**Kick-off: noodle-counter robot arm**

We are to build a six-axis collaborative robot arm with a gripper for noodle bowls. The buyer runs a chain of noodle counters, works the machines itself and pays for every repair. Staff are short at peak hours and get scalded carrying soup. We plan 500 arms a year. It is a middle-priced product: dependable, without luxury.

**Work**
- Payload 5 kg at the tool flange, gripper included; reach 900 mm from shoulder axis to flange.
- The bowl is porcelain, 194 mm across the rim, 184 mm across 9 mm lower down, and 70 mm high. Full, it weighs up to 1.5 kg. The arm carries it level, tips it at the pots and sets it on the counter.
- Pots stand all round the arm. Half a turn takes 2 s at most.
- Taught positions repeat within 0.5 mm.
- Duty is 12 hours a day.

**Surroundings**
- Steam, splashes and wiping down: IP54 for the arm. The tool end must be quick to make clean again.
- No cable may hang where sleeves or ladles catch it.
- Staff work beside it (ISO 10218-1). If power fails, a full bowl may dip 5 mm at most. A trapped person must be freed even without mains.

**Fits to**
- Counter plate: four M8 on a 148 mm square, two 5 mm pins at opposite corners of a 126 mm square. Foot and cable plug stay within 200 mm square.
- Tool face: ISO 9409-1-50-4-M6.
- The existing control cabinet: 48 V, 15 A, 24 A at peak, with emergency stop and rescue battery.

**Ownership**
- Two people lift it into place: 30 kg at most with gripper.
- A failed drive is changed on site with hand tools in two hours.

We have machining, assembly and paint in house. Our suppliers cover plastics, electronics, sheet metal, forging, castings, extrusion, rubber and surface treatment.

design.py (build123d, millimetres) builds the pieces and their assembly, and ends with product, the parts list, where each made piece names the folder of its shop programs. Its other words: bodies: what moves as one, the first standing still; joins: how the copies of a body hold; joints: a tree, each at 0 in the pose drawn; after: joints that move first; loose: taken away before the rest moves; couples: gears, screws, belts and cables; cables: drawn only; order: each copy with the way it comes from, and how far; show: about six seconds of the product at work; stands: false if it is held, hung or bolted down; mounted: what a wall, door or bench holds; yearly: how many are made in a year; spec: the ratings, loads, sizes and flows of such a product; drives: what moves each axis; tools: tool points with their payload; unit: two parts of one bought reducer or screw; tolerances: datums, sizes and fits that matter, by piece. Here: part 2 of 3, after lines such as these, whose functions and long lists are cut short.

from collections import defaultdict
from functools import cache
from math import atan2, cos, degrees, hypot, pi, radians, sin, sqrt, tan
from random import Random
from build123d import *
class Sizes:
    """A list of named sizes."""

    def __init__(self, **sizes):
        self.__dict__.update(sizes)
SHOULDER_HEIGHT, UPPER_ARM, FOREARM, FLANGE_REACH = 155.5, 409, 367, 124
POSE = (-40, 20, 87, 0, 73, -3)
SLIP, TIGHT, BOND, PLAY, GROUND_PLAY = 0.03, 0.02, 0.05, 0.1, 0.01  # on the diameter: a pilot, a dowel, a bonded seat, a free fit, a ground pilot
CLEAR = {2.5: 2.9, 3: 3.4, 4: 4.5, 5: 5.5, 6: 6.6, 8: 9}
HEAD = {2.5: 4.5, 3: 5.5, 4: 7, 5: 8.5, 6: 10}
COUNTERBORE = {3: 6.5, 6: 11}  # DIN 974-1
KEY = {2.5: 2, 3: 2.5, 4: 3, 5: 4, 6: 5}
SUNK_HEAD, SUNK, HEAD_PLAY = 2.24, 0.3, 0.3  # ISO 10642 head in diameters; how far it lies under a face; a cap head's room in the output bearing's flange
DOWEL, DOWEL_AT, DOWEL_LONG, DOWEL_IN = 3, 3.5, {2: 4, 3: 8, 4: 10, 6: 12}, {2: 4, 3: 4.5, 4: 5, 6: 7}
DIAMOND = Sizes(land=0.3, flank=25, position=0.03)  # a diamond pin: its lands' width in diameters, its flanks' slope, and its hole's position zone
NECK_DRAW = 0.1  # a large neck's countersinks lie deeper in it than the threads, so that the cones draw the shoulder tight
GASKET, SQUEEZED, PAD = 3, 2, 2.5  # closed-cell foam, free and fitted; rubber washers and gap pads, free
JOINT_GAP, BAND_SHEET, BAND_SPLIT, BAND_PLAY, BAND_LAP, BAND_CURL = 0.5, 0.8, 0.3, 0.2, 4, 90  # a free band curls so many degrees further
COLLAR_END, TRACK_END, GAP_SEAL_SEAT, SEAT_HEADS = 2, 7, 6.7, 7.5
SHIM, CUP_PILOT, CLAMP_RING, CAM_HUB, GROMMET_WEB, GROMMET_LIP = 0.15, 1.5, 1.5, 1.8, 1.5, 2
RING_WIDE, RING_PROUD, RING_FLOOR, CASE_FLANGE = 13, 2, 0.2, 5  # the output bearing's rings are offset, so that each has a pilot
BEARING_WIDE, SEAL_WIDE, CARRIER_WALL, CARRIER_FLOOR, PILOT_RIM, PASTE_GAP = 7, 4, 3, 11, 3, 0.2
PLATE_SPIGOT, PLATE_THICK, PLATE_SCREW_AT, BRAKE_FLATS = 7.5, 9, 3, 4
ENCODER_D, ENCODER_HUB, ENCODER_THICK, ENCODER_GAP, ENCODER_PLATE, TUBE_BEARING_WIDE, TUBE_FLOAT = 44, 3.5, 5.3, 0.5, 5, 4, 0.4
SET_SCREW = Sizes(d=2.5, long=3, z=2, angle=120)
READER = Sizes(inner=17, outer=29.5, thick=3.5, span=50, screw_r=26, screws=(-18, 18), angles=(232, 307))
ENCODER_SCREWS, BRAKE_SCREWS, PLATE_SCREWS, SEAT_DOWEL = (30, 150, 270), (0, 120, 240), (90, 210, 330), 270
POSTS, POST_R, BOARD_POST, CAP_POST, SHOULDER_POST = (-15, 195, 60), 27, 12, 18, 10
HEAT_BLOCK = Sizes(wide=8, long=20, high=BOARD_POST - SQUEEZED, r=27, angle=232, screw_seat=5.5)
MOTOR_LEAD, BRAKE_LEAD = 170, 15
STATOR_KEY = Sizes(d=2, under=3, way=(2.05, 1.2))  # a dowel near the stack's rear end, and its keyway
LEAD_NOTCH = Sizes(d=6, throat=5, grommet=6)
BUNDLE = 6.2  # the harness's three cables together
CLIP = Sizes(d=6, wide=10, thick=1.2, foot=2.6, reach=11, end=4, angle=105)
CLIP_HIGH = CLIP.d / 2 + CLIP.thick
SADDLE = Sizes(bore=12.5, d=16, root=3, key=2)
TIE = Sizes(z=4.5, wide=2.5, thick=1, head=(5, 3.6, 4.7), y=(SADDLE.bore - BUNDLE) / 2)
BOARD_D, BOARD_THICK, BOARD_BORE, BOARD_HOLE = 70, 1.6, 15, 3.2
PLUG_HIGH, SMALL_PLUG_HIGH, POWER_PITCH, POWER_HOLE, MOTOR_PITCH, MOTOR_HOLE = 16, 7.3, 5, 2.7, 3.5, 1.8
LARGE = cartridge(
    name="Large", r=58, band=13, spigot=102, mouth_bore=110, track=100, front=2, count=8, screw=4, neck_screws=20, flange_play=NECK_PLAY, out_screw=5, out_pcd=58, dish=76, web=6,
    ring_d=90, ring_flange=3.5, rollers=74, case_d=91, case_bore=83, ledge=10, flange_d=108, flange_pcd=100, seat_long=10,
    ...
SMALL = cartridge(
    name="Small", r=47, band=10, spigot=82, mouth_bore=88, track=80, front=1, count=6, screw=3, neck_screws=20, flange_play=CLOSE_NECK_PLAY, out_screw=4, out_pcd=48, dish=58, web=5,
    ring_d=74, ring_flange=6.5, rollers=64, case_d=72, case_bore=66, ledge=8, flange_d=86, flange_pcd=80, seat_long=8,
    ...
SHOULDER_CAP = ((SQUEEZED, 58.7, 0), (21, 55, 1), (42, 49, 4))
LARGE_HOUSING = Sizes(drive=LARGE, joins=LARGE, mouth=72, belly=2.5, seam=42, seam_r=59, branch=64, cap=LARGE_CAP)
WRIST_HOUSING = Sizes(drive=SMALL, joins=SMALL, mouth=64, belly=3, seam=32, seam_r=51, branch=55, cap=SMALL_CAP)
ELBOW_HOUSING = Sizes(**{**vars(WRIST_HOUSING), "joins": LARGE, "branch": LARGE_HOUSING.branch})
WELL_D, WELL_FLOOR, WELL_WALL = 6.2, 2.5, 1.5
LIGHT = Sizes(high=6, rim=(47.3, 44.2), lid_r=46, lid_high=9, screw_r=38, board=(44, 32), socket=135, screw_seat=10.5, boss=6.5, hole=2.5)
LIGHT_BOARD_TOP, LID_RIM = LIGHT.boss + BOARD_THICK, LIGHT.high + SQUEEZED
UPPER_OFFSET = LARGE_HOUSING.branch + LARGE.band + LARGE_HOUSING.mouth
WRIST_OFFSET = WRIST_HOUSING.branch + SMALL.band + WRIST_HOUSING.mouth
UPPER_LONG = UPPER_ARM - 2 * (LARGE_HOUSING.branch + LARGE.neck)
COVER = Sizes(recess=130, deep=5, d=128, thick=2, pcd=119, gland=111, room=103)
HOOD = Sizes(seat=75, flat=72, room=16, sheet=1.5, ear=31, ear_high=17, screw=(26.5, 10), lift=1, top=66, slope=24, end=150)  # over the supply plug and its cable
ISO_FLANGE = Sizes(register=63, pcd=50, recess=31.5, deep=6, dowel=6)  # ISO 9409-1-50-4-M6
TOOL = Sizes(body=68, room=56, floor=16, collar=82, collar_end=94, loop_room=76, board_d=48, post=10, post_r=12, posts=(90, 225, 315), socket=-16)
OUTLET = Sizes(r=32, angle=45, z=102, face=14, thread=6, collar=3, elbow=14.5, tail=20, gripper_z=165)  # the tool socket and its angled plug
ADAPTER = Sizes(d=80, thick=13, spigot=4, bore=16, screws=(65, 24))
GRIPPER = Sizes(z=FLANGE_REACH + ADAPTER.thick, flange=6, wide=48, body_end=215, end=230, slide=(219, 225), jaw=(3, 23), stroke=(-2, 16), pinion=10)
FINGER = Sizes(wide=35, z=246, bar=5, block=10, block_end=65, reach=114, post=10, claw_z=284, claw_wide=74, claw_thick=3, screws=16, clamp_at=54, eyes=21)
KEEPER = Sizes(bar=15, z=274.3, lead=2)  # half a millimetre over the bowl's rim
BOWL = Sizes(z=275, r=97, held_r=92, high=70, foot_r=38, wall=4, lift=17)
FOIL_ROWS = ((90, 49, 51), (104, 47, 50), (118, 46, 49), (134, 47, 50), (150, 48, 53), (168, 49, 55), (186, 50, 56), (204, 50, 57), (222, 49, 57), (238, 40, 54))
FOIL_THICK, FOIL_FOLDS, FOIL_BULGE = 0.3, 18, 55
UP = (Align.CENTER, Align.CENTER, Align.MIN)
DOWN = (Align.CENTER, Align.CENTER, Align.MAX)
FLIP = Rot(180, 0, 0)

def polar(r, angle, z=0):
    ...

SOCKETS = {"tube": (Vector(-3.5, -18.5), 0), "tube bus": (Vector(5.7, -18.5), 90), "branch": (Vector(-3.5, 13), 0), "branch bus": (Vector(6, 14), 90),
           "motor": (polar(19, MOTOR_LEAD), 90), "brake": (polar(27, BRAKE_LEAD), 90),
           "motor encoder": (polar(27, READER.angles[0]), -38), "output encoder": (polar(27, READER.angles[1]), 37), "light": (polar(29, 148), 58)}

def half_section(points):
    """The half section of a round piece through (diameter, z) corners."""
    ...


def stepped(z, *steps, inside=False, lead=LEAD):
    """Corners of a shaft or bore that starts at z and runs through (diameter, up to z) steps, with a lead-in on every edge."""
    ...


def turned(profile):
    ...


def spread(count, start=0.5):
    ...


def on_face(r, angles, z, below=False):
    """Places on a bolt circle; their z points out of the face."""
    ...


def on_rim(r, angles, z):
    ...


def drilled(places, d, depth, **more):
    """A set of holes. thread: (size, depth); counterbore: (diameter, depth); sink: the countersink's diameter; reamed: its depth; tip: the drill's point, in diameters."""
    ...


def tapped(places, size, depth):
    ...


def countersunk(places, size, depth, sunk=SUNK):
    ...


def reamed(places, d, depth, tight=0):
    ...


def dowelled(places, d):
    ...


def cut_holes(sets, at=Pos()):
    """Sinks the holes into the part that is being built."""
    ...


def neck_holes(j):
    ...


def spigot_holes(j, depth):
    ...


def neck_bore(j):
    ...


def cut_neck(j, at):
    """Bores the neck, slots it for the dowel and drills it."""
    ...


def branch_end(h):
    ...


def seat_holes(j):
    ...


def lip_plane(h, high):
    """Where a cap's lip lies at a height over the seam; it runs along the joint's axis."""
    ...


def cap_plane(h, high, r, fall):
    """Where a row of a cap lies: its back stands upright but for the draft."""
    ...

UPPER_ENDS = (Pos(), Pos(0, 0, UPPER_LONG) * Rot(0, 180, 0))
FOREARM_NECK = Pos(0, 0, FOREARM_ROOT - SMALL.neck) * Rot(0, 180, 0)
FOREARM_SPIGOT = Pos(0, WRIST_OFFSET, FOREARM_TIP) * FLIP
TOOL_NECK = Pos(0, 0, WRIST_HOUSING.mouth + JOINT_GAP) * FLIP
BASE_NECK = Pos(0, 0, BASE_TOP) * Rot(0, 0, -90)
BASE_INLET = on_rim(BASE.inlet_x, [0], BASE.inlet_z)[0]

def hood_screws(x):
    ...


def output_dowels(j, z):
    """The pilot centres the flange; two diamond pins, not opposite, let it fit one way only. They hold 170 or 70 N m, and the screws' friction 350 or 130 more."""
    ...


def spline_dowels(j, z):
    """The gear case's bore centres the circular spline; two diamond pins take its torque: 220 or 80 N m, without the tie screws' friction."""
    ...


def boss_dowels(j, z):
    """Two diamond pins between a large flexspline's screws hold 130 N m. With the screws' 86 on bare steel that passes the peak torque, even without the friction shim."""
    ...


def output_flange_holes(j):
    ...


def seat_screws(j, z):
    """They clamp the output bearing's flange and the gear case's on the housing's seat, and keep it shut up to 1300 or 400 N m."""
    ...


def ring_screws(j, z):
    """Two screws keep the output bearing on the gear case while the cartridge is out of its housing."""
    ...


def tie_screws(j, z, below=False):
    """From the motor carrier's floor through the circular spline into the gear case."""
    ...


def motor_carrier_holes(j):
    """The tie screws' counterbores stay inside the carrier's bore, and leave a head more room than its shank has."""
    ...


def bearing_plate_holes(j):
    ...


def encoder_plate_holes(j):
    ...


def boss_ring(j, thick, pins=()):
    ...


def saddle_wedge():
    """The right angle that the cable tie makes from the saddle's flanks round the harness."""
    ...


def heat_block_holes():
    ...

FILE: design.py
def make_gap_pad():
    with BuildPart() as pad:
        Box(HEAT_BLOCK.long, HEAT_BLOCK.wide, PAD, align=UP)
    return pad.part


def pin_places(socket, poles=2, pitch=POWER_PITCH):
    middle, turn = socket
    return [middle + polar(pitch * (k - (poles - 1) / 2), turn) for k in range(poles)]


def make_drive_board():
    with BuildPart() as board:
        Cylinder(BOARD_D / 2, BOARD_THICK, align=UP)
        Hole(BOARD_BORE / 2)
        with Locations((0, BOARD_BORE / 2)):
            Hole(SADDLE.key / 2)
        with Locations(*on_face(POST_R, POSTS, 0)):
            Hole(BOARD_HOLE / 2)
        with Locations(*pin_places(SOCKETS["tube"]), *pin_places(SOCKETS["branch"])):
            Hole(POWER_HOLE / 2)
        with Locations(*pin_places(SOCKETS["motor"], 3, MOTOR_PITCH)):
            Hole(MOTOR_HOLE / 2)
    return board.part


# ================================================================ Bought parts of the cartridges
def outer_ring_holes(j):
    return [drilled(spots(j, SEAT_HEADS), CLEAR[d], j.cup_z - SEAT_HEADS, counterbore=(HEAD[d] + HEAD_PLAY, j.screw)) for spots, d in ((seat_screws, j.screw), (ring_screws, 3))]


def make_output_bearing_outer(j):
    """Its screws lie in a flange behind the gap seal, which leaves the ring's whole width to the rollers."""
    start, middle, end, track = j.front + RING_PROUD, j.roller_z, j.cup_z + RING_PROUD, j.rollers + 0.5
    with BuildPart() as ring:
        bore = [(track, start), (track, middle - 3), (track + 6, middle), (track, middle + 3), (track, end)]
        revolve(turned((stepped(start, (j.ring_d, j.cup_z - j.ring_flange), (j.flange_d - 1, j.cup_z), (j.ring_d - SLIP, end), lead=0.3), bore)), Axis.Z)
        cut_holes(outer_ring_holes(j))
    return ring.part


def output_bearing_holes(j):
    return [tapped(on_face(j.out_pcd / 2, spread(j.count), j.front, True), j.out_screw, j.lengths.output - j.web + 2),
            tapped(on_face(j.boss_pcd / 2, spread(j.count, 0), j.shim_z), j.screw, j.screw + 3)]


def make_output_bearing_inner(j):
    middle, track = j.roller_z, j.rollers - 1 - SLIP
    with BuildPart() as ring:
        outside = [(track - 1, j.front), (track, j.front + 0.5), (track, middle - 3.7), (track + 7.4, middle), (track, middle + 3.7), (track, j.cup_z)]
        revolve(turned((outside, stepped(j.front, (j.tube_seat, j.shim_z), (j.boss_d, j.cup_z), inside=True, lead=0.3))), Axis.Z)  # the ground recess centres the flexspline
        cut_holes([*output_bearing_holes(j), dowelled(output_dowels(j, j.front) + boss_dowels(j, j.shim_z), j.screw)])
    return ring.part


def make_friction_shim(j):
    """Under the flexspline's boss: at a friction of 0.5 its screws hold 285 or 85 N m, on bare steel less than the peak torque."""
    return boss_ring(j, SHIM, boss_dowels(j, 0))


def make_circular_spline(j):
    with BuildPart() as ring:
        revolve(turned((stepped(j.spline_z, (j.spline_d - SLIP, j.carrier_z)), stepped(j.spline_z, (j.teeth_d + 0.1, j.carrier_z), inside=True))), Axis.Z)
        with PolarLocations(j.spline_pcd / 2, 2 * j.count):
            Hole(CLEAR[j.screw] / 2, j.carrier_z)
        cut_holes([reamed(spline_dowels(j, j.carrier_z), j.screw, j.spline_wide + 0.5)])
    return ring.part


def make_flexspline(j):
    d, z, pilot, bore = j.teeth_d - 0.2, j.cup_z + SHIM, j.boss_d - GROUND_PLAY, j.tube_seat + 2 * PLAY
    with BuildPart() as cup:
        revolve(half_section([(bore, z - CUP_PILOT), (pilot, z - CUP_PILOT), (pilot, z + 0.8), (d - 4, z + 0.8), (d - 0.6, z + 2.5), (d - 0.6, j.spline_z - 1), (d, j.spline_z), (d, j.carrier_z - 0.5),
                              (d - 1.8, j.carrier_z - 0.5), (d - 1.8, z + 2.8), (d - 4.6, z + 1.4), (j.boss_d, z + 1.4), (j.boss_d, j.boss_z), (bore, j.boss_z)]), Axis.Z)
        with PolarLocations(j.boss_pcd / 2, j.count):
            Hole(CLEAR[j.screw] / 2, j.spline_z)
        if j.boss_pins:
            cut_holes([reamed(boss_dowels(j, j.boss_z), j.screw, j.boss_thick + 0.5)])
    return cup.part


def flatted_bore(j, flats=1, play=0):
    with BuildSketch() as bore:
        Circle((j.nose_d + play) / 2)
        with PolarLocations(j.nose_d / 2 - j.flat + 0.02 + play / 2, flats):
            Rectangle(5, j.nose_d, align=(Align.MIN, Align.CENTER), mode=Mode.SUBTRACT)
    return bore.sketch


def make_wave_generator(j):
    """Its hub covers the shaft's end, and is the face on which the V-ring runs."""
    d, start, end = j.teeth_d - 2.2, j.spline_z + 0.3, j.carrier_z - 0.3
    hub, face = j.tube_d + 3 * j.v_ring, j.spline_z - CAM_HUB
    with BuildPart() as cam:
        revolve(half_section([(j.shaft_bore, face), (hub, face), (hub, start), (d - 1, start), (d, start + 0.5), (d, end - 0.5), (d - 3, end - 0.5), (d - 3, end - 2),
                              (d - 9, end - 2), (d - 9, end - 0.5), (j.journal + 1, end - 0.5), (j.journal + 1, end), (j.shaft_bore, end)]), Axis.Z)
        extrude(Pos(0, 0, j.spline_z - 0.3) * flatted_bore(j), amount=j.carrier_z, mode=Mode.SUBTRACT)
    return cam.part


def make_stator(j):
    with BuildPart() as stack:
        with Locations((0, 0, j.stack_z)):
            Cylinder((j.stator - BOND) / 2, j.stack, align=UP)
            Hole(j.air_gap_d / 2)
            with PolarLocations(j.air_gap_d / 2, 18):
                Box(2.4, 1.2, j.stack, align=UP, mode=Mode.SUBTRACT)
            with PolarLocations(j.stator / 2, 1, MOTOR_LEAD):  # the keyway; the lead leaves the windings along the axis beside it
                Box(2 * STATOR_KEY.way[1], STATOR_KEY.way[0], j.stack, align=UP, mode=Mode.SUBTRACT)
    return stack.part


def make_windings(j):
    outer, inner = j.stator / 2 - j.rim, j.air_gap_d / 2 + 1.3
    with BuildPart() as coils:
        for z, way in ((j.stack_z, -1), (j.stack_z + j.stack, 1)):
            with Locations((0, 0, z + way * j.coil / 2)):
                Cylinder(outer, j.coil)
                Cylinder(inner, j.coil, mode=Mode.SUBTRACT)
            with Locations((0, 0, z + way * j.coil)), PolarLocations((outer + inner) / 2, 18):
                Box(outer - inner + 2, 1, 1.5 * j.coil, mode=Mode.SUBTRACT)
    return coils.part


def make_rotor(j):
    outer = j.air_gap_d / 2 - 0.6
    with BuildPart() as rotor:
        with Locations((0, 0, j.stack_z + j.stack / 2)):
            Cylinder(outer, j.stack + 4)
            Hole(j.rotor_bore / 2)
            with PolarLocations(outer, 20):
                Box(5, 0.5, j.stack + 4, mode=Mode.SUBTRACT)
    return rotor.part


def make_bearing_ring(bore, d, wide, outer):
    """One ring of a sealed ball bearing; balls and seals go with the outer one."""
    land, race = bore + 0.32 * (d - bore) + (0.1 if outer else 0), 0.1 * (d - bore)
    track = [(land, 0), (land, wide / 2 - race), (land - race, wide / 2), (land, wide / 2 + race), (land, wide)]
    seat = stepped(0, (d if outer else bore, wide), inside=not outer, lead=0.3)
    with BuildPart() as ring:
        revolve(turned((seat, track)), Axis.Z)
    return ring.part


def make_lip_seal(shaft, bore):
    with BuildPart() as seal:
        revolve(half_section([(bore + 0.1, 0), (bore + 0.1, SEAL_WIDE - 0.3), (shaft + 2, SEAL_WIDE - 0.3), (shaft - 0.2, 1.2), (shaft + 1, 0.4),
                              (shaft + 3, SEAL_WIDE - 1.4), (bore - 2, SEAL_WIDE - 1.4), (bore - 2, 0)]), Axis.Z)
    return seal.part


def make_v_ring(j):
    """V-22A and V-14A as fitted: the section is 4 or 3 high, and one and a half times as long."""
    bore, high = j.tube_d - 0.6, j.v_ring
    d, back = j.tube_d + 2 * high, -j.v_long
    with BuildPart() as seal:
        revolve(half_section([(bore, back), (d, back), (d, -0.7 * high), (j.tube_d + 0.8 * high, -0.55 * high), (d + 0.6, -0.2), (d, 0.4), (bore, -0.35 * high)]), Axis.Z)
    return seal.part


def make_lead_grommet(j):
    """It is slit, goes round the motor's lead and is pushed down into the notch."""
    nose, tight, lip = -LEAD_NOTCH.grommet, LEAD_NOTCH.d + 0.25, LEAD_NOTCH.d + 0.8
    with BuildPart() as grommet:
        revolve(half_section([(j.lead_bore, nose), (LEAD_NOTCH.d - 0.3, nose), (tight, nose + 0.8), (tight, 0), (lip, 0), (lip, 1), (j.lead_bore, 1)]), Axis.Z)
        Box(0.1, lip, 2 * PLATE_THICK, align=(Align.CENTER, Align.MIN, Align.CENTER), mode=Mode.SUBTRACT)
    return grommet.part


def make_harness_clip():
    """A P-clip as screwed down, with its screw on the z axis; it squeezes the harness."""
    with BuildPart() as clip:
        with BuildSketch(Plane.XZ):
            with Locations((-CLIP.reach, 0)):
                Rectangle(CLIP.reach + CLIP.end, CLIP.foot, align=Align.MIN)
            with Locations((-CLIP.reach, CLIP_HIGH)):
                Circle(CLIP_HIGH)
                Circle(CLIP.d / 2, mode=Mode.SUBTRACT)
            with Locations((-CLIP.reach, CLIP.thick)):
                Rectangle(CLIP.reach + CLIP.end, CLIP.foot - 2 * CLIP.thick, align=Align.MIN, mode=Mode.SUBTRACT)
        extrude(amount=CLIP.wide / 2, both=True)
        fillet(clip.edges().filter_by(Axis.Z).group_by(Axis.X)[-1], CLIP.end)
        Hole(CLEAR[3] / 2)
    return clip.part


def make_harness_tie():
    """Drawn tight round the cable guide's saddle and the harness, and cut flush."""
    with BuildSketch() as held:
        Circle(SADDLE.d / 2)
        add(saddle_wedge(), mode=Mode.INTERSECT)
        fillet(held.vertices().sort_by(Axis.Y)[0], BUNDLE / 2)
    with BuildPart() as tie:
        with BuildSketch(Plane.XY.offset(TIE.z)):
            offset(held.sketch, TIE.thick)
            add(held.sketch, mode=Mode.SUBTRACT)
        extrude(amount=TIE.wide)
        with Locations((0, TIE.y - BUNDLE / 2, TIE.z + TIE.wide / 2)):
            Box(*TIE.head, align=(Align.CENTER, Align.MAX, Align.CENTER))
    return tie.part


def make_harness_grommet(j):
    with BuildPart() as grommet:
        with Locations((0, 0, -GROMMET_LIP), (0, 0, GROMMET_WEB)):
            Cylinder(j.grommet.d / 2, GROMMET_LIP, align=UP)
        fillet(grommet.edges(), 0.8)
        Cylinder(j.grommet.hole / 2, GROMMET_WEB, align=UP)
        Hole(j.grommet.bore / 2)
    return grommet.part


def make_wave_spring(j):
    outer, inner, sheet, high = j.wave
    wave = (high + 0.1 - sheet) / 2
    with BuildPart() as spring:
        rims = [Edge.make_spline([polar(d / 2, a, wave * (1 + cos(radians(3 * a))) - 0.05) for a in range(0, 360, 10)], periodic=True) for d in (inner, outer)]
        extrude(Face.make_surface_from_curves(*rims), amount=sheet, dir=(0, 0, 1))
    return spring.part


def make_brake_body(j):
    room, bore = j.brake_d - 12, j.nose_d + 6
    with BuildPart() as body:  # friction flange, armature and coil
        revolve(half_section([(bore, 0), (j.brake_d, 0), (j.brake_d, j.brake_long - 0.5), (j.brake_d - 1, j.brake_long), (bore, j.brake_long), (bore, 4.6), (room, 4.6), (room, 1.9), (bore, 1.9)]), Axis.Z)
        cut_holes([drilled(on_face(j.brake_d / 2 - 3.5, BRAKE_SCREWS, j.brake_long), 3.2, j.brake_long + 1, counterbore=(5.8, j.brake_long - j.brake_seat))])
    return body.part


def make_brake_disc(j):
    """It floats on the shaft's square, so that the armature presses it on the friction flange: 200 or 25 N m at the joint."""
    d, hub = j.brake_d - 13, j.nose_d + 4.5
    with BuildPart() as disc:
        revolve(half_section([(0, 0.5), (hub, 0.5), (hub, 2), (d, 2), (d, 4.5), (hub, 4.5), (hub, 8), (0, 8)]), Axis.Z)
        extrude(flatted_bore(j, BRAKE_FLATS, SLIP), amount=j.brake_long, mode=Mode.SUBTRACT)
    return disc.part


def encoder_ring_holes(bore):
    return [tapped(on_rim(bore / 2 + SET_SCREW.long, [SET_SCREW.angle], SET_SCREW.z), SET_SCREW.d, SET_SCREW.long + 0.5)]


def make_encoder_ring(bore):
    with BuildPart() as ring:  # the magnetic track lies on the hub's side
        revolve(turned((stepped(0, (bore + 2 * SET_SCREW.long, ENCODER_HUB), (ENCODER_D, ENCODER_THICK), lead=0.1), stepped(0, (bore, ENCODER_THICK), inside=True, lead=0.1))), Axis.Z)
        cut_holes(encoder_ring_holes(bore))
    return ring.part


def make_encoder_reader():
    with BuildPart() as reader:
        with BuildSketch(Plane.XZ.rotated((0, 0, -READER.span / 2))), Locations((READER.inner, 0)):
            Rectangle(READER.outer - READER.inner, READER.thick, align=Align.MIN)
        revolve(axis=Axis.Z, revolution_arc=READER.span)
        with Locations(*on_face(READER.screw_r, READER.screws, 0)):
            Hole(CLEAR[2.5] / 2)
    return reader.part


def make_power_plug(poles, pitch):
    """An XT30 or MR30 header with its plug in it, keyed by one round end. The XT30 is 11 across its corners, and passes every bore on its way."""
    with BuildPart() as plug:
        with BuildSketch():
            SlotCenterToCenter((poles - 1) * pitch, 5.2)
            RectangleRounded((poles - 1) * pitch / 2 + 2.6, 5.2, 0.6, align=(Align.MAX, Align.CENTER))
        extrude(amount=PLUG_HIGH)
    return plug.part


def make_signal_plug(poles):
    """A JST GH header with its latched plug in it."""
    with BuildPart() as plug:
        Box(1.25 * poles + 3.2, 4.2, 4.2, align=UP)
        Box(1.25 * poles + 1.2, 3.4, SMALL_PLUG_HIGH, align=UP)
    return plug.part


def make_base_connector():
    """The robot cable's socket with its plug and coupling nut."""
    with BuildPart() as connector:
        revolve(half_section([(0, -9), (20, -9), (20, 0), (23, 0), (23, 8), (26, 8), (27, 9), (27, 18), (26, 19), (22, 19), (22, 28), (15, 33), (0, 33)]), Axis.Z)
        for z in (0, 22):
            with BuildSketch(Plane.XY.offset(z)):
                RegularPolygon(12, 6, major_radius=False)
            extrude(amount=5.5)
    return connector.part


def make_tool_connector():
    """An M8 socket, IEC 61076-2-104."""
    with BuildPart() as connector:
        revolve(half_section([(0, -OUTLET.thread), (10, -OUTLET.thread), (10, 0), (13, 0), (13, 1), (0, 1)]), Axis.Z)
        with BuildSketch():
            RegularPolygon(5.5, 6, major_radius=False)
        extrude(amount=OUTLET.collar)
        with Locations((0, 0, OUTLET.collar)):
            Cylinder(4, 6, align=DOWN, mode=Mode.SUBTRACT)
    return connector.part


def make_tool_plug():
    """The angled plug on the gripper's lead, with its coupling screw."""
    with BuildPart() as plug:
        revolve(half_section([(0, OUTLET.collar - 5), (8, OUTLET.collar - 5), (8, OUTLET.collar), (10, OUTLET.collar), (10, 9), (9, 9), (9, OUTLET.elbow + 3.5), (7, OUTLET.elbow + 4.5), (0, OUTLET.elbow + 4.5)]), Axis.Z)
        with Locations(Pos(0, 0, OUTLET.elbow) * Rot(-90, 0, 0)):
            Cone(3.4, 3, OUTLET.tail, align=UP)
    return plug.part


# ================================================================ Fasteners
def make_screw(d, length, head, key, top):
    """head: its outline from the shank outward; top: where the key goes in."""
    with BuildPart() as screw:
        revolve(half_section([(0, -length), (0.78 * d, -length), (d, 0.11 * d - length), *head, (0, top)]), Axis.Z)
        with BuildSketch(Plane.XY.offset(top)):
            RegularPolygon(key / 2, 6, major_radius=False)
        extrude(amount=-0.45 * d, mode=Mode.SUBTRACT)
    return screw.part


def make_cap_screw(d, length):
    return make_screw(d, length, [(d, 0), (HEAD[d], 0), (HEAD[d], 0.9 * d), (0.9 * HEAD[d], d)], KEY[d], d)


def make_countersunk_screw(d, length):
    return make_screw(d, length, [(d, d * (1 - SUNK_HEAD) / 2), (SUNK_HEAD * d, 0)], KEY[d] - 0.5, 0)


def make_button_screw(d, length):
    return make_screw(d, length, [(d, 0), (1.9 * d, 0), (1.9 * d, 0.1 * d), (1.5 * d, 0.35 * d), (0.85 * d, 0.55 * d)], KEY[d] - 0.5, 0.55 * d)


def make_set_screw():
    return make_screw(SET_SCREW.d, SET_SCREW.long, [(SET_SCREW.d, 0)], 1.3, 0)


def make_lid_screw():
    with BuildPart() as screw:
        revolve(half_section([(0, -9.5), (0.4, -9.5), (2.2, -7.7), (2.2, 0), (4.2, 0), (4.2, 1), (2.8, 1.8), (0, 1.8)]), Axis.Z)
        with Locations((0, 0, 1.8)):
            Box(2.2, 0.5, 2, mode=Mode.SUBTRACT)
            Box(0.5, 2.2, 2, mode=Mode.SUBTRACT)
    return screw.part


def make_dowel(d):
    with BuildPart() as pin:
        Cylinder(d / 2, DOWEL_LONG[d], align=UP)
        chamfer(pin.edges().filter_by(GeomType.CIRCLE), 0.1 * d)
    return pin.part


def make_diamond_pin(d):
    """Its round shank is pressed in. Its head is relieved to two lands, which face along y, and leaves a hole 0.05 each way along x."""
    land = DIAMOND.land * d / 2
    high = sqrt(d * d / 4 - land * land) + land / tan(radians(DIAMOND.flank))
    wide = high * tan(radians(DIAMOND.flank))
    with BuildPart() as pin:
        revolve(half_section([(0, 0), *stepped(0, (d, DOWEL_IN[d]), (d - 0.3, DOWEL_IN[d] + 0.3), (d - SLIP, DOWEL_LONG[d]), lead=0.1 * d), (0, DOWEL_LONG[d])]), Axis.Z)
        with BuildSketch(Plane.XY.offset(DOWEL_IN[d])):
            Circle(d)
            Polygon((wide, 0), (0, high), (-wide, 0), (0, -high), mode=Mode.SUBTRACT)
        extrude(amount=DOWEL_LONG[d], mode=Mode.SUBTRACT)
    return pin.part


def make_standoff(length):
    with BuildPart() as standoff:
        with BuildSketch():
            RegularPolygon(5.5 / 2, 6, major_radius=False)
        extrude(amount=length)
        Cylinder(1.5, 6, align=DOWN)
        with Locations((0, 0, length)):
            Cylinder(1.5, 6.5, align=DOWN, mode=Mode.SUBTRACT)
    return standoff.part


# ================================================================ Tool flange, gripper and bowl
TOOL_OUTLET = on_rim(OUTLET.r, [OUTLET.angle], OUTLET.z)[0]
TOOL_CLIP_SEAT = WRIST_HOUSING.mouth - SMALL.loop_z + CLIP_HIGH


def tool_flange_profile():
    """Behind the neck lies the room for the harness's slack loop, and then the tool board's."""
    start = WRIST_HOUSING.mouth + JOINT_GAP
    shoulder, floor, recess = start + SMALL.neck, FLANGE_REACH - TOOL.floor, FLANGE_REACH - ISO_FLANGE.deep
    neck = [(d, start - z) for d, z in neck_bore(SMALL)]
    return (stepped(start, (SMALL.neck_d, shoulder), (2 * SMALL.r, shoulder + 8), (TOOL.collar, TOOL.collar_end), (TOOL.body, FLANGE_REACH - 12), (ISO_FLANGE.register - SLIP, FLANGE_REACH)),
            [*neck, *stepped(neck[-1][1], (TOOL.loop_room, TOOL_CLIP_SEAT), (TOOL.room, floor), inside=True)[:-2], (TOOL.room, floor), (0, floor),
             (0, recess), (ISO_FLANGE.recess, recess), *stepped(recess, (ISO_FLANGE.recess, FLANGE_REACH), inside=True)[2:]])


def tool_flange_holes():
    return [tapped(on_face(ISO_FLANGE.pcd / 2, spread(4), FLANGE_REACH), 6, 10), reamed(on_face(ISO_FLANGE.pcd / 2, [0], FLANGE_REACH), ISO_FLANGE.dowel, ISO_FLANGE.deep),
            tapped([TOOL_OUTLET], 10, OUTLET.thread + 1), tapped(on_face(TOOL.post_r, TOOL.posts, FLANGE_REACH - TOOL.floor, True), 3, 7),
            tapped(on_face(SMALL.clip_r, [0], TOOL_CLIP_SEAT, True), 3, 7)]


def make_tool_flange():
    with BuildPart() as flange:
        revolve(turned(tool_flange_profile()), Axis.Z)
        cut_neck(SMALL, TOOL_NECK)
        with Locations(TOOL_OUTLET):
            Cylinder(OUTLET.face / 2, OUTLET.collar, align=UP, mode=Mode.SUBTRACT)
        cut_holes(tool_flange_holes())
    return flange.part


def make_tool_board():
    with BuildPart() as board:
        Cylinder(TOOL.board_d / 2, BOARD_THICK, align=UP)
        with Locations(*on_face(TOOL.post_r, [-a for a in TOOL.posts], 0)):
            Hole(BOARD_HOLE / 2)
        with Locations(*pin_places(TOOL_SOCKETS["harness"])):
            Hole(POWER_HOLE / 2)
    return board.part


def adapter_profile():
    start = FLANGE_REACH - ADAPTER.spigot
    return stepped(start, (ISO_FLANGE.recess - SLIP, FLANGE_REACH), (ADAPTER.d, GRIPPER.z)), stepped(start, (ADAPTER.bore, GRIPPER.z), inside=True)


def gripper_screws(z):
    return [Pos(0, 0, z) * place for place in GridLocations(*ADAPTER.screws, 2, 2).local_locations]


def adapter_holes():
    return [drilled(on_face(ISO_FLANGE.pcd / 2, spread(4), GRIPPER.z), CLEAR[6], ADAPTER.thick + 0.5, counterbore=(COUNTERBORE[6], ADAPTER.thick - 4)),
            reamed(on_face(ISO_FLANGE.pcd / 2, [0], GRIPPER.z), ISO_FLANGE.dowel, ADAPTER.thick + 0.5, TIGHT), tapped(gripper_screws(GRIPPER.z), 4, 8)]


def make_gripper_adapter():
    with BuildPart() as adapter:
        revolve(turned(adapter_profile()), Axis.Z)
        cut_holes(adapter_holes())
    return adapter.part


def make_gripper_case():
    top, bottom = GRIPPER.slide
    run = 2 * (GRIPPER.jaw[1] + GRIPPER.stroke[1])
    with BuildPart() as case:
        with Locations((0, 0, GRIPPER.z)):
            Cylinder(ADAPTER.d / 2, GRIPPER.flange, align=UP)
            Cylinder((ADAPTER.bore - SLIP) / 2, 2, align=DOWN)
        with BuildSketch(Plane.XY.offset(GRIPPER.z + GRIPPER.flange)):
            RectangleRounded(GRIPPER.wide, 70, 10)
        extrude(amount=GRIPPER.body_end - GRIPPER.z - GRIPPER.flange)
        with BuildSketch(Plane.XY.offset(GRIPPER.body_end)):
            RectangleRounded(FINGER.wide, run + 4, 5)
        extrude(amount=GRIPPER.end - GRIPPER.body_end)
        with Locations((0, 0, top)):  # the jaws' T-slot, and the pinion's room
            Box(24, run, bottom - top, align=UP, mode=Mode.SUBTRACT)
            Box(16, run, GRIPPER.end - top, align=UP, mode=Mode.SUBTRACT)
            Cylinder(GRIPPER.pinion + 0.1, 6.1, align=DOWN, mode=Mode.SUBTRACT)
        cut_holes([drilled(gripper_screws(GRIPPER.z + GRIPPER.flange), CLEAR[4], GRIPPER.flange + 1)])
    return case.part


def make_gripper_pinion():
    with BuildPart() as pinion:
        with Locations((0, 0, GRIPPER.slide[0] - 0.05)):
            Cylinder(GRIPPER.pinion, 6, align=DOWN)
    return pinion.part


def pair(y, z, below=False):
    return [Pos(s * FINGER.screws / 2, y, z) * (FLIP if below else Pos()) for s in (-1, 1)]


JAW_MIDDLE, POST_MIDDLE = sum(GRIPPER.jaw) / 2, FINGER.reach - FINGER.post / 2


def jaw_holes():
    return [tapped(pair(JAW_MIDDLE, FINGER.z), 4, 8)]


def make_gripper_jaw():
    (top, bottom), long = GRIPPER.slide, GRIPPER.jaw[1] - GRIPPER.jaw[0]
    with BuildPart() as jaw:
        with Locations((0, JAW_MIDDLE, top + 0.05)):
            Box(23.9, long, bottom - top - 0.1, align=UP)
            Box(15.9, long, GRIPPER.end - top + 1, align=UP)
        with Locations((0, JAW_MIDDLE, FINGER.z)):
            Box(FINGER.wide, long, FINGER.z - GRIPPER.end - 0.5, align=DOWN)
        cut_holes(jaw_holes())
    return jaw.part


def finger_block_holes():
    under = FINGER.z + FINGER.block
    return [countersunk(pair(JAW_MIDDLE, under), 4, FINGER.block + 1), drilled(pair(FINGER.clamp_at, under), CLEAR[3], FINGER.block + 1, counterbore=(HEAD[3] + 0.5, 2.8))]


def make_finger_block():
    with BuildPart() as block:
        with Locations((0, GRIPPER.jaw[0], FINGER.z)):
            Box(FINGER.wide, FINGER.block_end - GRIPPER.jaw[0], FINGER.block, align=(Align.CENTER, Align.MIN, Align.MIN))
        cut_holes(finger_block_holes())
    return block.part


def finger_bar_holes():
    return [tapped(pair(FINGER.clamp_at, FINGER.z - FINGER.bar, True), 3, FINGER.bar + 2), countersunk(pair(POST_MIDDLE, FINGER.z - FINGER.bar, True), 3, FINGER.bar + 1, sunk=0)]


def make_finger_bar():
    with BuildPart() as bar:
        with Locations((0, GRIPPER.jaw[1], FINGER.z)):
            Box(FINGER.wide, FINGER.reach - GRIPPER.jaw[1], FINGER.bar, align=(Align.CENTER, Align.MIN, Align.MAX))
        cut_holes(finger_bar_holes())
    return bar.part


def keeper_screws(y):
    return [Pos(s * FINGER.eyes / 2, y, (FINGER.z + FINGER.claw_z) / 2) * Rot(-90, 0, 0) for s in (-1, 1)]


def finger_post_holes():
    return [tapped(pair(POST_MIDDLE, FINGER.z, True) + pair(POST_MIDDLE, FINGER.claw_z), 3, 10), countersunk(keeper_screws(FINGER.reach), 3, FINGER.post + 1, sunk=0)]


def make_finger_post():
    with BuildPart() as post:
        with Locations((0, POST_MIDDLE, FINGER.z)):
            Box(FINGER.wide, FINGER.post, FINGER.claw_z - FINGER.z, align=UP)
        cut_holes(finger_post_holes())
    return post.part


def finger_keeper_holes():
    return [tapped(keeper_screws(FINGER.reach - FINGER.post), 3, 8)]


def make_finger_keeper():
    """It stands over the rim, so that the bowl tilts by less than 2 degrees in the claws."""
    with BuildPart() as keeper:
        with Locations((0, FINGER.reach - FINGER.post, KEEPER.z)):
            Box(FINGER.wide, KEEPER.bar, KEEPER.bar, align=(Align.CENTER, Align.MAX, Align.MAX))
        chamfer(keeper.edges().filter_by(Axis.X).group_by(Axis.Z)[-1].sort_by(Axis.Y)[0], KEEPER.lead)
        cut_holes(finger_keeper_holes())
    return keeper.part


def finger_claw_holes():
    return [countersunk(pair(POST_MIDDLE, FINGER.claw_z + FINGER.claw_thick), 3, FINGER.claw_thick + 1, sunk=0)]


def claw_outline():
    with BuildSketch() as outline:
        with Locations((0, FINGER.reach + 1.5)):
            Rectangle(FINGER.claw_wide, 40, align=(Align.CENTER, Align.MAX))
        Circle(BOWL.held_r, mode=Mode.SUBTRACT)
        fillet(outline.vertices(), 1.5)
    return outline.sketch


def make_finger_claw():
    with BuildPart() as claw:
        with BuildSketch(Plane.XY.offset(FINGER.claw_z)):
            add(claw_outline())
        extrude(amount=FINGER.claw_thick)
        cut_holes(finger_claw_holes())
    return claw.part


def make_bowl():
    z, floor = BOWL.z, BOWL.z + BOWL.high - 6
    with BuildPart() as bowl:
        with BuildSketch(Plane.XZ):
            with BuildLine():
                outside = Spline((BOWL.r, z + 3), (BOWL.held_r, FINGER.claw_z), (79, z + 30), (61, z + 51), (BOWL.foot_r, floor))
                inside = Spline((BOWL.r - 3, z + 0.5), (BOWL.held_r - BOWL.wall, FINGER.claw_z - 1), (75, z + 29), (57.5, z + 49), (BOWL.foot_r - 4, floor - BOWL.wall))
                ThreePointArc(outside @ 0, (BOWL.r - 0.2, z + 0.2), inside @ 0)
                Polyline(outside @ 1, (BOWL.foot_r - 1, z + BOWL.high), (BOWL.foot_r - 5, z + BOWL.high), (BOWL.foot_r - 6, floor + 1), (0, floor + 1), (0, floor - 3), inside @ 1)
            make_face()
        revolve(axis=Axis.Z)
    return bowl.part


def make_foil_wrap():
    """Kitchen foil, pressed round the tool flange and crumpled over the gripper."""
    crumple, step = Random(5), 360 / FOIL_FOLDS
    tight, top = SMALL.r / cos(radians(step / 2)), WRIST_HOUSING.mouth + SMALL.band + 0.5
    inner = [[polar(tight, k * step, z) for k in range(FOIL_FOLDS)] for z in (top, top + 7)]
    for row, (z, half_x, half_y) in enumerate(FOIL_ROWS, 1):
        ways = [polar(1, (k + row / 2 + crumple.uniform(-0.25, 0.25)) * step) for k in range(FOIL_FOLDS)]
        radii = [(abs(w.X / half_x) ** 2.4 + abs(w.Y / half_y) ** 2.4) ** (-1 / 2.4) for w in ways]
        bulges = [FOIL_BULGE * (z < OUTLET.gripper_z and w.get_angle(polar(1, OUTLET.angle)) < 1.3 * step) for w in ways]  # over the gripper's plug and lead
        inner.append([w * max(bulge, r + crumple.uniform(-3, 1.5)) + Vector(0, 0, z + crumple.uniform(-4, 1)) for w, r, bulge in zip(ways, radii, bulges)])
    outer = [[p + Vector(p.X, p.Y).normalized() * FOIL_THICK for p in ring] for ring in inner]
    strips = [*zip(inner, inner[1:]), *zip(outer, outer[1:]), (inner[0], outer[0]), (inner[-1], outer[-1])]
    facets = [corners for a, b in strips for k in range(FOIL_FOLDS) for corners in ((a[k - 1], a[k], b[k - 1]), (a[k], b[k], b[k - 1]))]
    with BuildPart() as wrap:
        add(Solid(Shell([Face(Wire.make_polygon(corners)) for corners in facets])))
    return wrap.part


SHOULDER = Pos(0, 0, SHOULDER_HEIGHT) * Rot(0, 0, POSE[0])
UPPER = SHOULDER * Rot(0, POSE[1], 0)
ELBOW = UPPER * Pos(0, 0, UPPER_ARM) * Rot(0, POSE[2], 0)
FORE = ELBOW * Rot(0, 0, POSE[3])
WRIST = FORE * Pos(0, 0, FOREARM) * Rot(0, POSE[4], 0)
HAND = WRIST * Rot(0, 0, POSE[5])
UPPER_TUBE = UPPER * Pos(0, UPPER_OFFSET, (UPPER_ARM - UPPER_LONG) / 2) * Rot(0, 0, 180)
BACK = Rot(0, 180, 0)
LINKS = ("base", "shoulder", "upper arm", "elbow", "forearm", "wrist", "tool")

def joint(name, piece, h, at, link, driven, neck):
    """A housing at its place on a link, and the neck of the link that its output flange enters."""
    return Sizes(name=name, piece=piece, h=h, j=h.drive, at=at, mouth=at * Pos(0, 0, -h.mouth), link=link, driven=driven, neck=neck, output=neck * Pos(0, 0, JOINT_GAP), rotor=f"{name} rotor")


JOINTS = (
    joint("J1", "Large housing", LARGE_HOUSING, SHOULDER, "shoulder", "base", BASE_NECK),
    joint("J2", "Large housing", LARGE_HOUSING, UPPER * Pos(0, UPPER_OFFSET, 0) * Rot(-90, 0, 180), "upper arm", "shoulder", SHOULDER * branch_end(LARGE_HOUSING)),
    joint("J3", "Large housing", LARGE_HOUSING, UPPER * Pos(0, UPPER_OFFSET, UPPER_ARM) * Rot(-90, 0, 0), "upper arm", "elbow", ELBOW * BACK * branch_end(ELBOW_HOUSING)),
    joint("J4", "Elbow housing", ELBOW_HOUSING, ELBOW * BACK, "elbow", "forearm", FORE * FOREARM_NECK),
    joint("J5", "Wrist housing", WRIST_HOUSING, FORE * Pos(0, WRIST_OFFSET, FOREARM) * Rot(-90, 0, 0), "forearm", "wrist", WRIST * BACK * branch_end(WRIST_HOUSING)),
    joint("J6", "Wrist housing", WRIST_HOUSING, WRIST * BACK, "wrist", "tool", HAND * TOOL_NECK))
J1, J2, J3, J4, J5, J6 = JOINTS
LAMP = SHOULDER * cap_plane(LARGE_HOUSING, *SHOULDER_CAP[-1]).location
LIGHT_BOARD = LAMP * Pos(0, 0, LIGHT_BOARD_TOP) * FLIP
LIGHT_SOCKET = (polar(LIGHT.screw_r, -LIGHT.socket), 90 - LIGHT.socket)
TOOL_BOARD = HAND * Pos(0, 0, FLANGE_REACH - TOOL.floor - TOOL.post) * FLIP
TOOL_SOCKETS = {"harness": (Vector(-10, -13), 270), "harness bus": (Vector(0, -19), 0), "tool": (Vector(0, -TOOL.socket), 0)}


# ================================================================ Copies, joins and order of assembly
# Threads in metal go in with thread locker, which also seals the holes through the arms' spigots; it isn't among the joins
# Cap screws in the drives and necks are class 12.9, at 2, 4.5 and 9 N m for M3, M4 and M5; countersunk screws are 10.9, at 1.4 and 3 N m. The encoder plate's three take 0.6 N m, so that it stays flat.
# On metal, glue is retaining compound, which holds steel rings in aluminium whether the joint is warm or cold; the caps' gaskets and washers and the gap pads are self-adhesive.
# Nothing behind the motor is bonded to shaft or tube: encoders and brake come off with their screws, and the encoder plate draws its bearing off the tube.
places, bodies, joins = defaultdict(list), {link: [] for link in LINKS}, []


def point(at, *xyz):
    return list((at * Pos(*xyz)).position)


def heading(at, way=(0, 0, 1)):
    return list((at * Pos(way)).position - at.position)


def place(piece, body, at):
    """One more copy of a piece on a body; gives the copy's name."""
    places[piece].append(at)
    name = f"{piece}-{len(places[piece])}"
    bodies.setdefault(body, []).append(name)
    return name


def step(names, at, way=1, travel=160):
    """The copies come along the z of at, from above or below."""
    return {"put": [names] if isinstance(names, str) else names, "from": heading(at, (0, 0, way)), "travel": travel}


def group(name, *steps):
    return {"group": name, "steps": list(steps)}


def fasten(piece, body, at, spots, travel=60):
    """A step for screws or standoffs that all come from one side."""
    return step([place(piece, body, at * spot) for spot in spots], at * spots[0], travel=travel)


def sunk(spots, depth=SUNK):
    return [spot * Pos(0, 0, -depth) for spot in spots]


def seats(holes):
    return sunk(holes.places, holes.counterbore[1])


def o_ring_on(piece, body, at, g):
    """An O-ring that is stretched over the end of a spigot into its groove."""
    return step(place(piece, body, at * g.seat), at, -1, travel=20)


def plug_on(board, body, at, piece, socket):
    name = place(piece, body, at * Pos(socket[0] + Vector(0, 0, BOARD_THICK)) * Rot(0, 0, socket[1]))
    joins.append([name, board, "solder"])
    return name


def dowels_in(holder, body, at, spots, d=DOWEL, kind="Dowel"):
    pins = [place(f"{kind} {d}x{DOWEL_LONG[d]}", body, at * spot * Pos(0, 0, -DOWEL_IN[d])) for spot in spots]
    joins.extend([pin, holder, "press"] for pin in pins)
    return step(pins, at * spots[0], travel=40)


def diamond_pins_in(holder, body, at, spots, d):
    """Their lands face along the bolt circle: they bear torque, and leave the centring to the pilot."""
    return dowels_in(holder, body, at, [Plane(spot.position, (spot.position.X, spot.position.Y, 0), heading(spot)).location for spot in spots], d, "Diamond pin")


def encoder_ring_on(piece, body, at, seat, bore):
    """The ring slides on up to its shoulder, and a set screw holds it; at 0.05 N m its soft tip spares the thin wall."""
    return [step(place(piece, body, at * seat), at), fasten("Set screw", body, at * seat, sunk(encoder_ring_holes(bore)[0].places, GROUND_PLAY / 2), 40)]


def clip_on(body, at, holes, screw="Screw M3x8"):
    """A P-clip goes round the harness and is screwed down."""
    seat = at * holes.places[0]
    return [step(place("Harness clip", body, seat), seat, travel=60), fasten(screw, body, at, sunk(holes.places, -CLIP.foot))]


def build_gear(a):
    j, size = a.j, a.j.name
    outer, inner = place(f"{size} output bearing outer ring", a.link, a.mouth), place(f"{size} output bearing inner ring", a.driven, a.output)
    a.flexspline, a.tube = place(f"{size} flexspline", a.driven, a.output), place(f"{size} cable tube", a.driven, a.output)
    v_ring = place(f"{size} V-ring", a.driven, a.output * Pos(0, 0, j.spline_z - CAM_HUB))
    a.bearing, case = inner, place(f"{size} gear case", a.link, a.mouth)
    joins.extend([[a.tube, inner, "press"], [v_ring, a.tube, "press"]])  # the V-ring is stretched on
    pins = [diamond_pins_in(inner, a.driven, a.output, spots, j.screw) for spots in (output_dowels(j, j.front), boss_dowels(j, j.shim_z)) if spots]
    return group(f"{a.name} gear", {"put": [outer, inner]}, *pins,
                 step(place(f"{size} friction shim", a.driven, a.output * Pos(0, 0, j.shim_z)), a.mouth),
                 step(a.flexspline, a.mouth), step(place(f"{size} clamp ring", a.driven, a.output * Pos(0, 0, j.boss_z)), a.mouth),
                 fasten(f"Screw M{j.screw}x{j.lengths.cup}", a.driven, a.output, on_face(j.boss_pcd / 2, spread(j.count, 0), j.boss_z + CLAMP_RING)),
                 step(a.tube, a.mouth), step(v_ring, a.mouth), group(f"{a.name} case", {"put": [case]}, diamond_pins_in(case, a.link, a.mouth, spline_dowels(j, j.spline_z), j.screw)),
                 step(f"@{a.name} case", a.mouth), fasten("Screw M3x8", a.link, a.mouth, seats(outer_ring_holes(j)[1])), step(place(f"{size} circular spline", a.link, a.mouth), a.mouth))


def build_motor(a):
    """The cam enters the finished gear with carrier and shaft. The stator follows the tie screws; its bore guides it over the magnets."""
    j, size, at, holes = a.j, a.j.name, a.mouth, motor_carrier_holes(a.j)
    carrier, seal = place(f"{size} motor carrier", a.link, at), place(f"{size} shaft seal", a.link, at * Pos(0, 0, j.carrier_z + 1))
    a.stator, coils = place(f"{size} stator", a.link, at), place(f"{size} windings", a.link, at)
    a.shaft, a.magnets, a.cam = (place(f"{size} {piece}", a.rotor, at) for piece in ("motor shaft", "rotor", "wave generator"))
    front, rear = ([place(f"{size} shaft bearing {ring} ring", body, at * Pos(0, 0, z)) for ring, body in (("inner", a.rotor), ("outer", a.link))] for z in (j.bearing_z, j.rear_bearing_z))
    plate, grommet = place(f"{size} bearing plate", a.link, at), place(f"{size} lead grommet", a.link, at * bearing_plate_holes(j)[1].places[0])
    joins.extend([[seal, carrier, "press"], [grommet, plate, "press"], [a.stator, carrier, "glue"], [a.magnets, a.shaft, "glue"], [a.cam, a.shaft, "press"],
                  [front[0], a.shaft, "press"], [rear[0], a.shaft, "press"], [front[1], carrier, "glue"]])
    motor = group(f"{a.name} motor", {"put": [carrier]}, dowels_in(carrier, a.link, at, holes["key"].places, STATOR_KEY.d), step(seal, at),
                  group(f"{a.name} shaft", {"put": [a.shaft]}, step(a.magnets, at), step(front, at, -1), step(rear, at)), step(f"@{a.name} shaft", at), step(a.cam, at, -1))
    return [motor, step(f"@{a.name} motor", at), fasten(f"Screw M{j.screw}x{j.lengths.tie}", a.link, at, tie_screws(j, j.tie_seat)), step([a.stator, coils], at),
            step(place(f"{size} wave spring", a.link, at * Pos(0, 0, j.rear_bearing_z + BEARING_WIDE)), at), step(plate, at), step(grommet, at),
            *[fasten("Countersunk screw M3x8", a.link, at, [spot]) for spot in sunk(holes["plate"].places, 0.1)]]


def build_encoders(a):
    j, size, at, top = a.j, a.j.name, a.mouth, a.j.encoder_z + ENCODER_PLATE
    plate = place(f"{size} encoder plate", a.link, at)
    bearing = [place(f"{size} tube bearing {ring} ring", body, at * Pos(0, 0, j.encoder_z)) for ring, body in (("inner", a.driven), ("outer", a.link))]
    joins.extend([[bearing[0], a.tube, "press"], [bearing[1], plate, "glue"]])
    steps = [{"put": [plate]}, step(bearing, at, -1)]
    for seat in (at * Rot(0, 0, READER.angles[0]) * Pos(0, 0, j.encoder_z) * FLIP, at * Rot(0, 0, READER.angles[1]) * Pos(0, 0, top)):
        steps += [step(place("Encoder reader", a.link, seat), seat), fasten("Screw M2.5x8", a.link, seat, on_face(READER.screw_r, READER.screws, READER.thick))]
    return group(f"{a.name} encoders", *steps)


def build_cartridge(a):
    j, size, at, top = a.j, a.j.name, a.mouth, a.j.encoder_z + ENCODER_PLATE
    gear, motor = build_gear(a), build_motor(a)
    brake = [place(f"{size} brake {part}", body, at * Pos(0, 0, j.brake_z)) for part, body in (("body", a.link), ("disc", a.rotor))]
    block = at * Rot(0, 0, HEAT_BLOCK.angle - 90) * Pos(0, HEAT_BLOCK.r, top)
    sink, pad = place("Heat block", a.link, block), place("Gap pad", a.link, block * Pos(0, 0, HEAT_BLOCK.high))
    joins.append([pad, sink, "glue"])
    return group(f"{a.name} cartridge", *gear["steps"], *motor, step(brake, at),
                 fasten(f"Screw M3x{j.lengths.brake}", a.link, at, on_face(j.brake_d / 2 - 3.5, BRAKE_SCREWS, j.brake_z + j.brake_seat)),
                 *encoder_ring_on(f"{size} motor encoder ring", a.rotor, at, Pos(0, 0, j.shaft_end) * FLIP, j.tail_d),
                 build_encoders(a), step(f"@{a.name} encoders", at), fasten(f"Screw M3x{j.lengths.encoder}", a.link, at, seats(encoder_plate_holes(j)[0])),
                 *encoder_ring_on(f"{size} output encoder ring", a.driven, at, Pos(0, 0, j.ring_z), j.ring_seat),
                 fasten(f"Standoff M3x{BOARD_POST}", a.link, at, on_face(POST_R, POSTS, top)), step(sink, at),
                 fasten("Screw M3x10", a.link, block, seats(heat_block_holes()[0])), step(pad, at))


def build_joint(a):
    """A housing with its cartridge, output flange and drive board."""
    j, size, at = a.j, a.j.name, a.mouth
    a.housing, flange = place(a.piece, a.link, a.at), place(f"{size} output flange", a.driven, a.output)
    seat = at * Pos(0, 0, j.board_z)
    board, a.guide = place("Drive board", a.link, seat), place("Cable guide", a.link, at * Pos(0, 0, j.board_top))
    grommet = place(f"{size} harness grommet", a.driven, a.output * Pos(0, 0, j.grommet_z))
    seal = place(f"{size} gap seal", a.link, at * Pos(0, 0, GAP_SEAL_SEAT - SEAL_WIDE + 0.3))
    joins.extend([[a.guide, board, "snap"], [grommet, flange, "snap"], [seal, a.housing, "press"]])
    plugs = {"tube": "Power plug", "tube bus": "Bus plug", "branch": "Power plug", "branch bus": "Bus plug", "motor": "Motor plug",
             "brake": "Two-pole plug", "motor encoder": "Six-pole plug", "output encoder": "Seven-pole plug"}
    if a is J1:
        plugs["light"] = "Three-pole plug"
        holders = [fasten(f"Standoff M3x{SHOULDER_POST}", a.link, at, on_face(POST_R, POSTS[:2], j.board_top)), fasten("Screw M3x6", a.link, at, on_face(POST_R, POSTS[2:], j.board_top))]
    else:
        holders = [fasten(f"Standoff M3x{CAP_POST}", a.link, at, on_face(POST_R, POSTS, j.board_top))]
    clips = [] if a is J6 else clip_on(a.driven, a.output, output_flange_holes(j)[2])  # the last axis has its clip in the tool flange
    if a in (J2, J3, J5):  # where the harness leaves for an arm tube
        clips += clip_on(a.link, at, motor_carrier_holes(j)["clip"], "Screw M3x10")
    return group(a.name, {"put": [a.housing]}, dowels_in(a.housing, a.link, at, seat_holes(j)[1].places), build_cartridge(a), step(f"@{a.name} cartridge", at, -1, 200),
                 fasten(f"Screw M{j.screw}x{j.lengths.seat}", a.link, at, seats(outer_ring_holes(j)[0])), step(seal, at, -1, 20),
                 group(f"{a.name} flange", {"put": [flange]}, dowels_in(flange, a.driven, a.neck, spigot_holes(j, 0)[1].places),
                       o_ring_on(f"{size} neck seal", a.driven, a.neck, j.neck_gland), step(grommet, at, -1, 20)),
                 step(f"@{a.name} flange", at, -1), fasten(f"Screw M{j.out_screw}x{j.lengths.output}", a.driven, a.output, output_flange_holes(j)[0].places),
                 group(f"{a.name} board", {"put": [board]}, step([plug_on(board, a.link, seat, piece, SOCKETS[use]) for use, piece in plugs.items()], at), step(a.guide, at)),
                 step(f"@{a.name} board", at), *holders, *clips)


def tie_harness(a):
    tie = place("Harness tie", a.link, a.mouth * Pos(0, 0, a.j.board_top))
    joins.append([tie, a.guide, "tie"])
    return {"put": [tie], "in_place": "tied"}


def build_tube(piece, link, j, at, spigots):
    """An arm casting with a dowel and an O-ring on each spigot."""
    arm = place(piece, link, at)
    return group(piece, {"put": [arm]}, *[dowels_in(arm, link, at * end, spigot_holes(j, 0)[1].places) for end in spigots],
                 *[o_ring_on(f"{j.name} neck seal", link, at * end, j.neck_gland) for end in spigots])


def close_neck(j, link, neck, band):
    """Radial screws, then the band that is sprung over them."""
    if j is LARGE:
        screw, spots = "Countersunk screw M4x12", on_rim(j.neck_d / 2 - SUNK + NECK_DRAW / 2, spread(j.neck_screws), -j.neck / 2)
    else:
        screw, spots = "Screw M3x8", neck_holes(j)[0].places
    screws = [fasten(screw, link, neck, [spot], 20) for spot in spots]
    return [*screws, {"put": [place(band, link, neck)], "in_place": "opened"}, fasten("Band screw", link, neck, on_rim(j.r, [0], -j.neck / 2))]


def close_cap(a):
    piece, post, angles = ("Shoulder cap", SHOULDER_POST, POSTS[:2]) if a is J1 else (f"{a.j.name} cap", CAP_POST, POSTS)
    cap, tops = place(piece, a.link, a.at), on_face(POST_R, angles, a.j.board_top + post)
    soft = [place(f"{a.j.name} cap gasket", a.link, a.at * lip_plane(a.h, 0.75) * Pos(0, 0, -GASKET / 2)), *[place("Cap washer", a.link, a.mouth * top) for top in tops]]
    joins.extend([name, cap, "glue"] for name in soft)
    return [group(f"{a.name} cap", {"put": [cap]}, step(soft, a.at, -1, 90)), step(f"@{a.name} cap", a.at, travel=90), fasten("Cap screw", a.link, a.mouth, sunk(tops, -SQUEEZED - WELL_FLOOR))]


def build_light():
    lens, board = place("Light ring", "shoulder", LAMP), place("Light board", "shoulder", LIGHT_BOARD)
    joins.append([lens, "Shoulder cap-1", "glue"])
    return [step(lens, LAMP), group("light", {"put": [board]}, step(plug_on(board, "shoulder", LIGHT_BOARD, "Two-pole plug", LIGHT_SOCKET), LIGHT_BOARD)), step("@light", LAMP),
            step(place("Lid gasket", "shoulder", LAMP * Pos(0, 0, LIGHT.high)), LAMP), step(place("Light lid", "shoulder", LAMP), LAMP),
            fasten("Lid screw", "shoulder", LAMP, on_face(LIGHT.screw_r, POSTS, LIGHT.screw_seat))]


def build_tool_flange():
    flange, board, posts = place("Tool flange", "tool", HAND), place("Tool board", "tool", TOOL_BOARD), tool_flange_holes()[3].places
    plugs = [plug_on(board, "tool", TOOL_BOARD, piece, socket) for piece, socket in zip(("Power plug", "Bus plug", "Six-pole plug"), TOOL_SOCKETS.values())]
    return group("flange", {"put": [flange]}, fasten("Tool connector", "tool", HAND, tool_flange_holes()[2].places), fasten(f"Standoff M3x{TOOL.post}", "tool", HAND, posts),
                 group("tool board", {"put": [board]}, step(plugs, TOOL_BOARD)), step("@tool board", TOOL_BOARD), fasten("Screw M3x6", "tool", HAND, sunk(posts, -TOOL.post - BOARD_THICK)),
                 *clip_on("tool", HAND, tool_flange_holes()[4]))


def build_gripper():
    sides = (("near jaw", HAND * Rot(0, 0, 180)), ("far jaw", HAND))
    adapter = place("Gripper adapter", "tool", HAND)
    unit = [place("Gripper case", "tool", HAND), place("Gripper pinion", "pinion", HAND), *[place("Gripper jaw", *side) for side in sides]]
    steps = [group("adapter", {"put": [adapter]}, dowels_in(adapter, "tool", HAND, on_face(ISO_FLANGE.pcd / 2, [0], FLANGE_REACH, True), ISO_FLANGE.dowel)),
             step("@adapter", HAND), fasten("Screw M6x12", "tool", HAND, seats(adapter_holes()[0])),
             step(unit, HAND, travel=60), fasten("Screw M4x12", "tool", HAND, gripper_screws(GRIPPER.z + GRIPPER.flange)), fasten("Tool plug", "tool", HAND, [TOOL_OUTLET])]
    for body, at in sides:
        steps += [group(f"{body} finger", {"put": [place("Finger bar", body, at)]}, step(place("Finger block", body, at), at), fasten("Finger screw", body, at, seats(finger_block_holes()[1])),
                        step(place("Finger post", body, at), at), fasten("Post screw", body, at, finger_bar_holes()[1].places),
                        step(place("Finger keeper", body, at), at), fasten("Keeper screw", body, at, finger_post_holes()[1].places),
                        step(place("Finger claw", body, at), at), fasten("Post screw", body, at, finger_claw_holes()[0].places)),
                  step(f"@{body} finger", at, travel=60), fasten("Jaw screw", body, at, sunk(finger_block_holes()[0].places))]
    foil, bowl = place("Foil wrap", "tool", HAND), place("Bowl", "bowl", HAND)
    opened = {name: heading(at, (0, GRIPPER.stroke[1], 0)) for body, at in sides for name in bodies[body]}
    joins.append([foil, "Tool flange-1", "crimp"])  # the foil is squeezed on by hand
    return [*steps, {"put": [foil], "in_place": "wound"}, {**step(bowl, HAND, travel=40), "aside": opened}]


def build_arm():
    under = Pos(0, 0, COVER.deep)
    return [{"put": [place("Base", "base", Pos())]}, fasten("Base connector", "base", Pos(), [BASE_INLET]),
            build_joint(J1), step("@J1", J1.neck), *close_neck(LARGE, "base", J1.neck, "Large blue band"),
            build_joint(J2), step("@J2", J2.neck), *close_neck(LARGE, "shoulder", J2.neck, "Large silver band"),
            build_tube("Upper arm", "upper arm", LARGE, UPPER_TUBE, UPPER_ENDS), step("@Upper arm", UPPER), *close_neck(LARGE, "upper arm", J2.at * branch_end(J2.h), "Large blue band"),
            build_joint(J3), step("@J3", UPPER), *close_neck(LARGE, "upper arm", J3.at * branch_end(J3.h), "Large blue band"),
            build_joint(J4), step("@J4", J3.neck, -1), *close_neck(LARGE, "elbow", J3.neck, "Large silver band"),
            build_tube("Forearm", "forearm", SMALL, FORE, [FOREARM_SPIGOT]), step("@Forearm", FORE), *close_neck(SMALL, "forearm", J4.neck, "Small blue band"),
            build_joint(J5), step("@J5", FORE), *close_neck(SMALL, "forearm", J5.at * branch_end(J5.h), "Small blue band"),
            build_joint(J6), step("@J6", J5.neck, -1), *close_neck(SMALL, "wrist", J5.neck, "Small silver band"),
            build_tool_flange(), step("@flange", HAND), *close_neck(SMALL, "tool", J6.neck, "Small blue band"),
            *[tie_harness(a) for a in JOINTS], *[s for a in JOINTS for s in close_cap(a)], *build_light(),
            step(place("Base gasket", "base", under), under, -1), step(place("Base cover", "base", under * Pos(0, 0, -COVER.thick)), under, -1),
            fasten("Cover screw", "base", under, on_face(COVER.pcd / 2, spread(4), -COVER.thick, True)),
            step(place("Cable hood", "base", Pos()), BASE_INLET), fasten("Cover screw", "base", Pos(), hood_screws(HOOD.seat + HOOD.sheet)), *build_gripper()]


order = build_arm()


# ================================================================ Cables
# At each axis the harness is tied to the cable guide and clipped to the driven link. Its loose, fine-stranded cables twist between the two, along the tube and a slack loop.
# That length is 350 in the large joints, 270 in the small ones and 230 at the flange; no plug takes twist or pull.
BEND, BUNDLE_BEND, PHASE_BEND, SMALL_BEND, RISER_R = 9, 11, 6, 5, 37
WIRES, LANES = ((2.8, "red silicone"), (2.8, "black silicone"), (3, "green plastic")), (-3, 0, 3)  # +48 V and 0 V in 1.5 mm2, and the five-core bus cable
TREFOIL = ((-1.4, 0.95), (1.4, 0.95), (0, -1.6))  # their places in the bundle
PAST_CLIP = CLIP.wide / 2 + BUNDLE_BEND


def run(body, at, corners, bend=BEND):
    """A cable's way through corners, each rounded to the bend radius."""
    corners = [Vector(c) for c in corners]
    ways = [(b - a).normalized() for a, b in zip(corners, corners[1:])]
    spots = [(corners[0], ways[0])]
    for corner, before, after in zip(corners[1:], ways, ways[1:]):
        back = bend * tan(radians(before.get_angle(after) / 2))
        spots += [(corner - before * back, before), (corner + after * back, after)]
    spots.append((corners[-1], ways[-1]))
    return [[body, point(at, p), heading(at, w)] for k, (p, w) in enumerate(spots) if k == 0 or (p - spots[k - 1][0]).length > 0.6]


def contacts(sockets, use, z):
    """Where the harness's three cables leave their plugs on a board whose top lies at z."""
    return [*[pin + Vector(0, 0, z + PLUG_HIGH) for pin in pin_places(sockets[use])], sockets[f"{use} bus"][0] + Vector(0, 0, z + SMALL_PLUG_HIGH)]


def bundle(body, at, corners, across=(1, 0, 0)):
    """The harness's three cables together through corners; across: from the red to the black one at the start."""
    middle = run(body, at, corners, BUNDLE_BEND)
    cables, across, before = [[] for _ in TREFOIL], Vector(heading(at, across)), Vector(middle[0][2])
    for _, spot, ahead in middle:
        mitre, before = (before + Vector(ahead)).normalized(), Vector(ahead)
        across -= mitre * 2 * across.dot(mitre)
        for cable, (x, y) in zip(cables, TREFOIL):
            cable.append([body, list(Vector(spot) + across * x + across.cross(before) * y), ahead])
    return cables


def tube_way(a):
    """From the drive board's plugs over to the tie, and down to the cable tube."""
    top, tied = a.j.board_top + PLUG_HIGH + BEND, a.j.board_top + TIE.z
    in_tube = bundle(a.link, a.mouth, [(0, 0, a.j.encoder_z), (0, 0, a.j.brake_z)])
    return [run(a.link, a.mouth, [plug, (plug.X, plug.Y, high), (x, TIE.y + y, high), (x, TIE.y + y, tied)]) + rest
            for plug, high, (x, y), rest in zip(contacts(SOCKETS, "tube", a.j.board_top), (top, top, top - 3), TREFOIL, in_tube)]


def slack_loop(a, *tail):
    """Out of the cable tube, round in front of the output flange and through the clip; tail."""
    r, z = a.j.loop_r, a.j.loop_z
    corners = [*([(-r, 0)] if a is J6 else [(0, -r), (-r, -r)]), (-r, r), (r, r), (r, -PAST_CLIP if tail else -CLIP.wide / 2)]
    return bundle(a.driven, a.output, [(0, 0, a.j.cup_z), (0, 0, z), *[(x, y, z) for x, y in corners], *tail], Vector(corners[0]).cross(Vector(0, 0, 1)) / r)
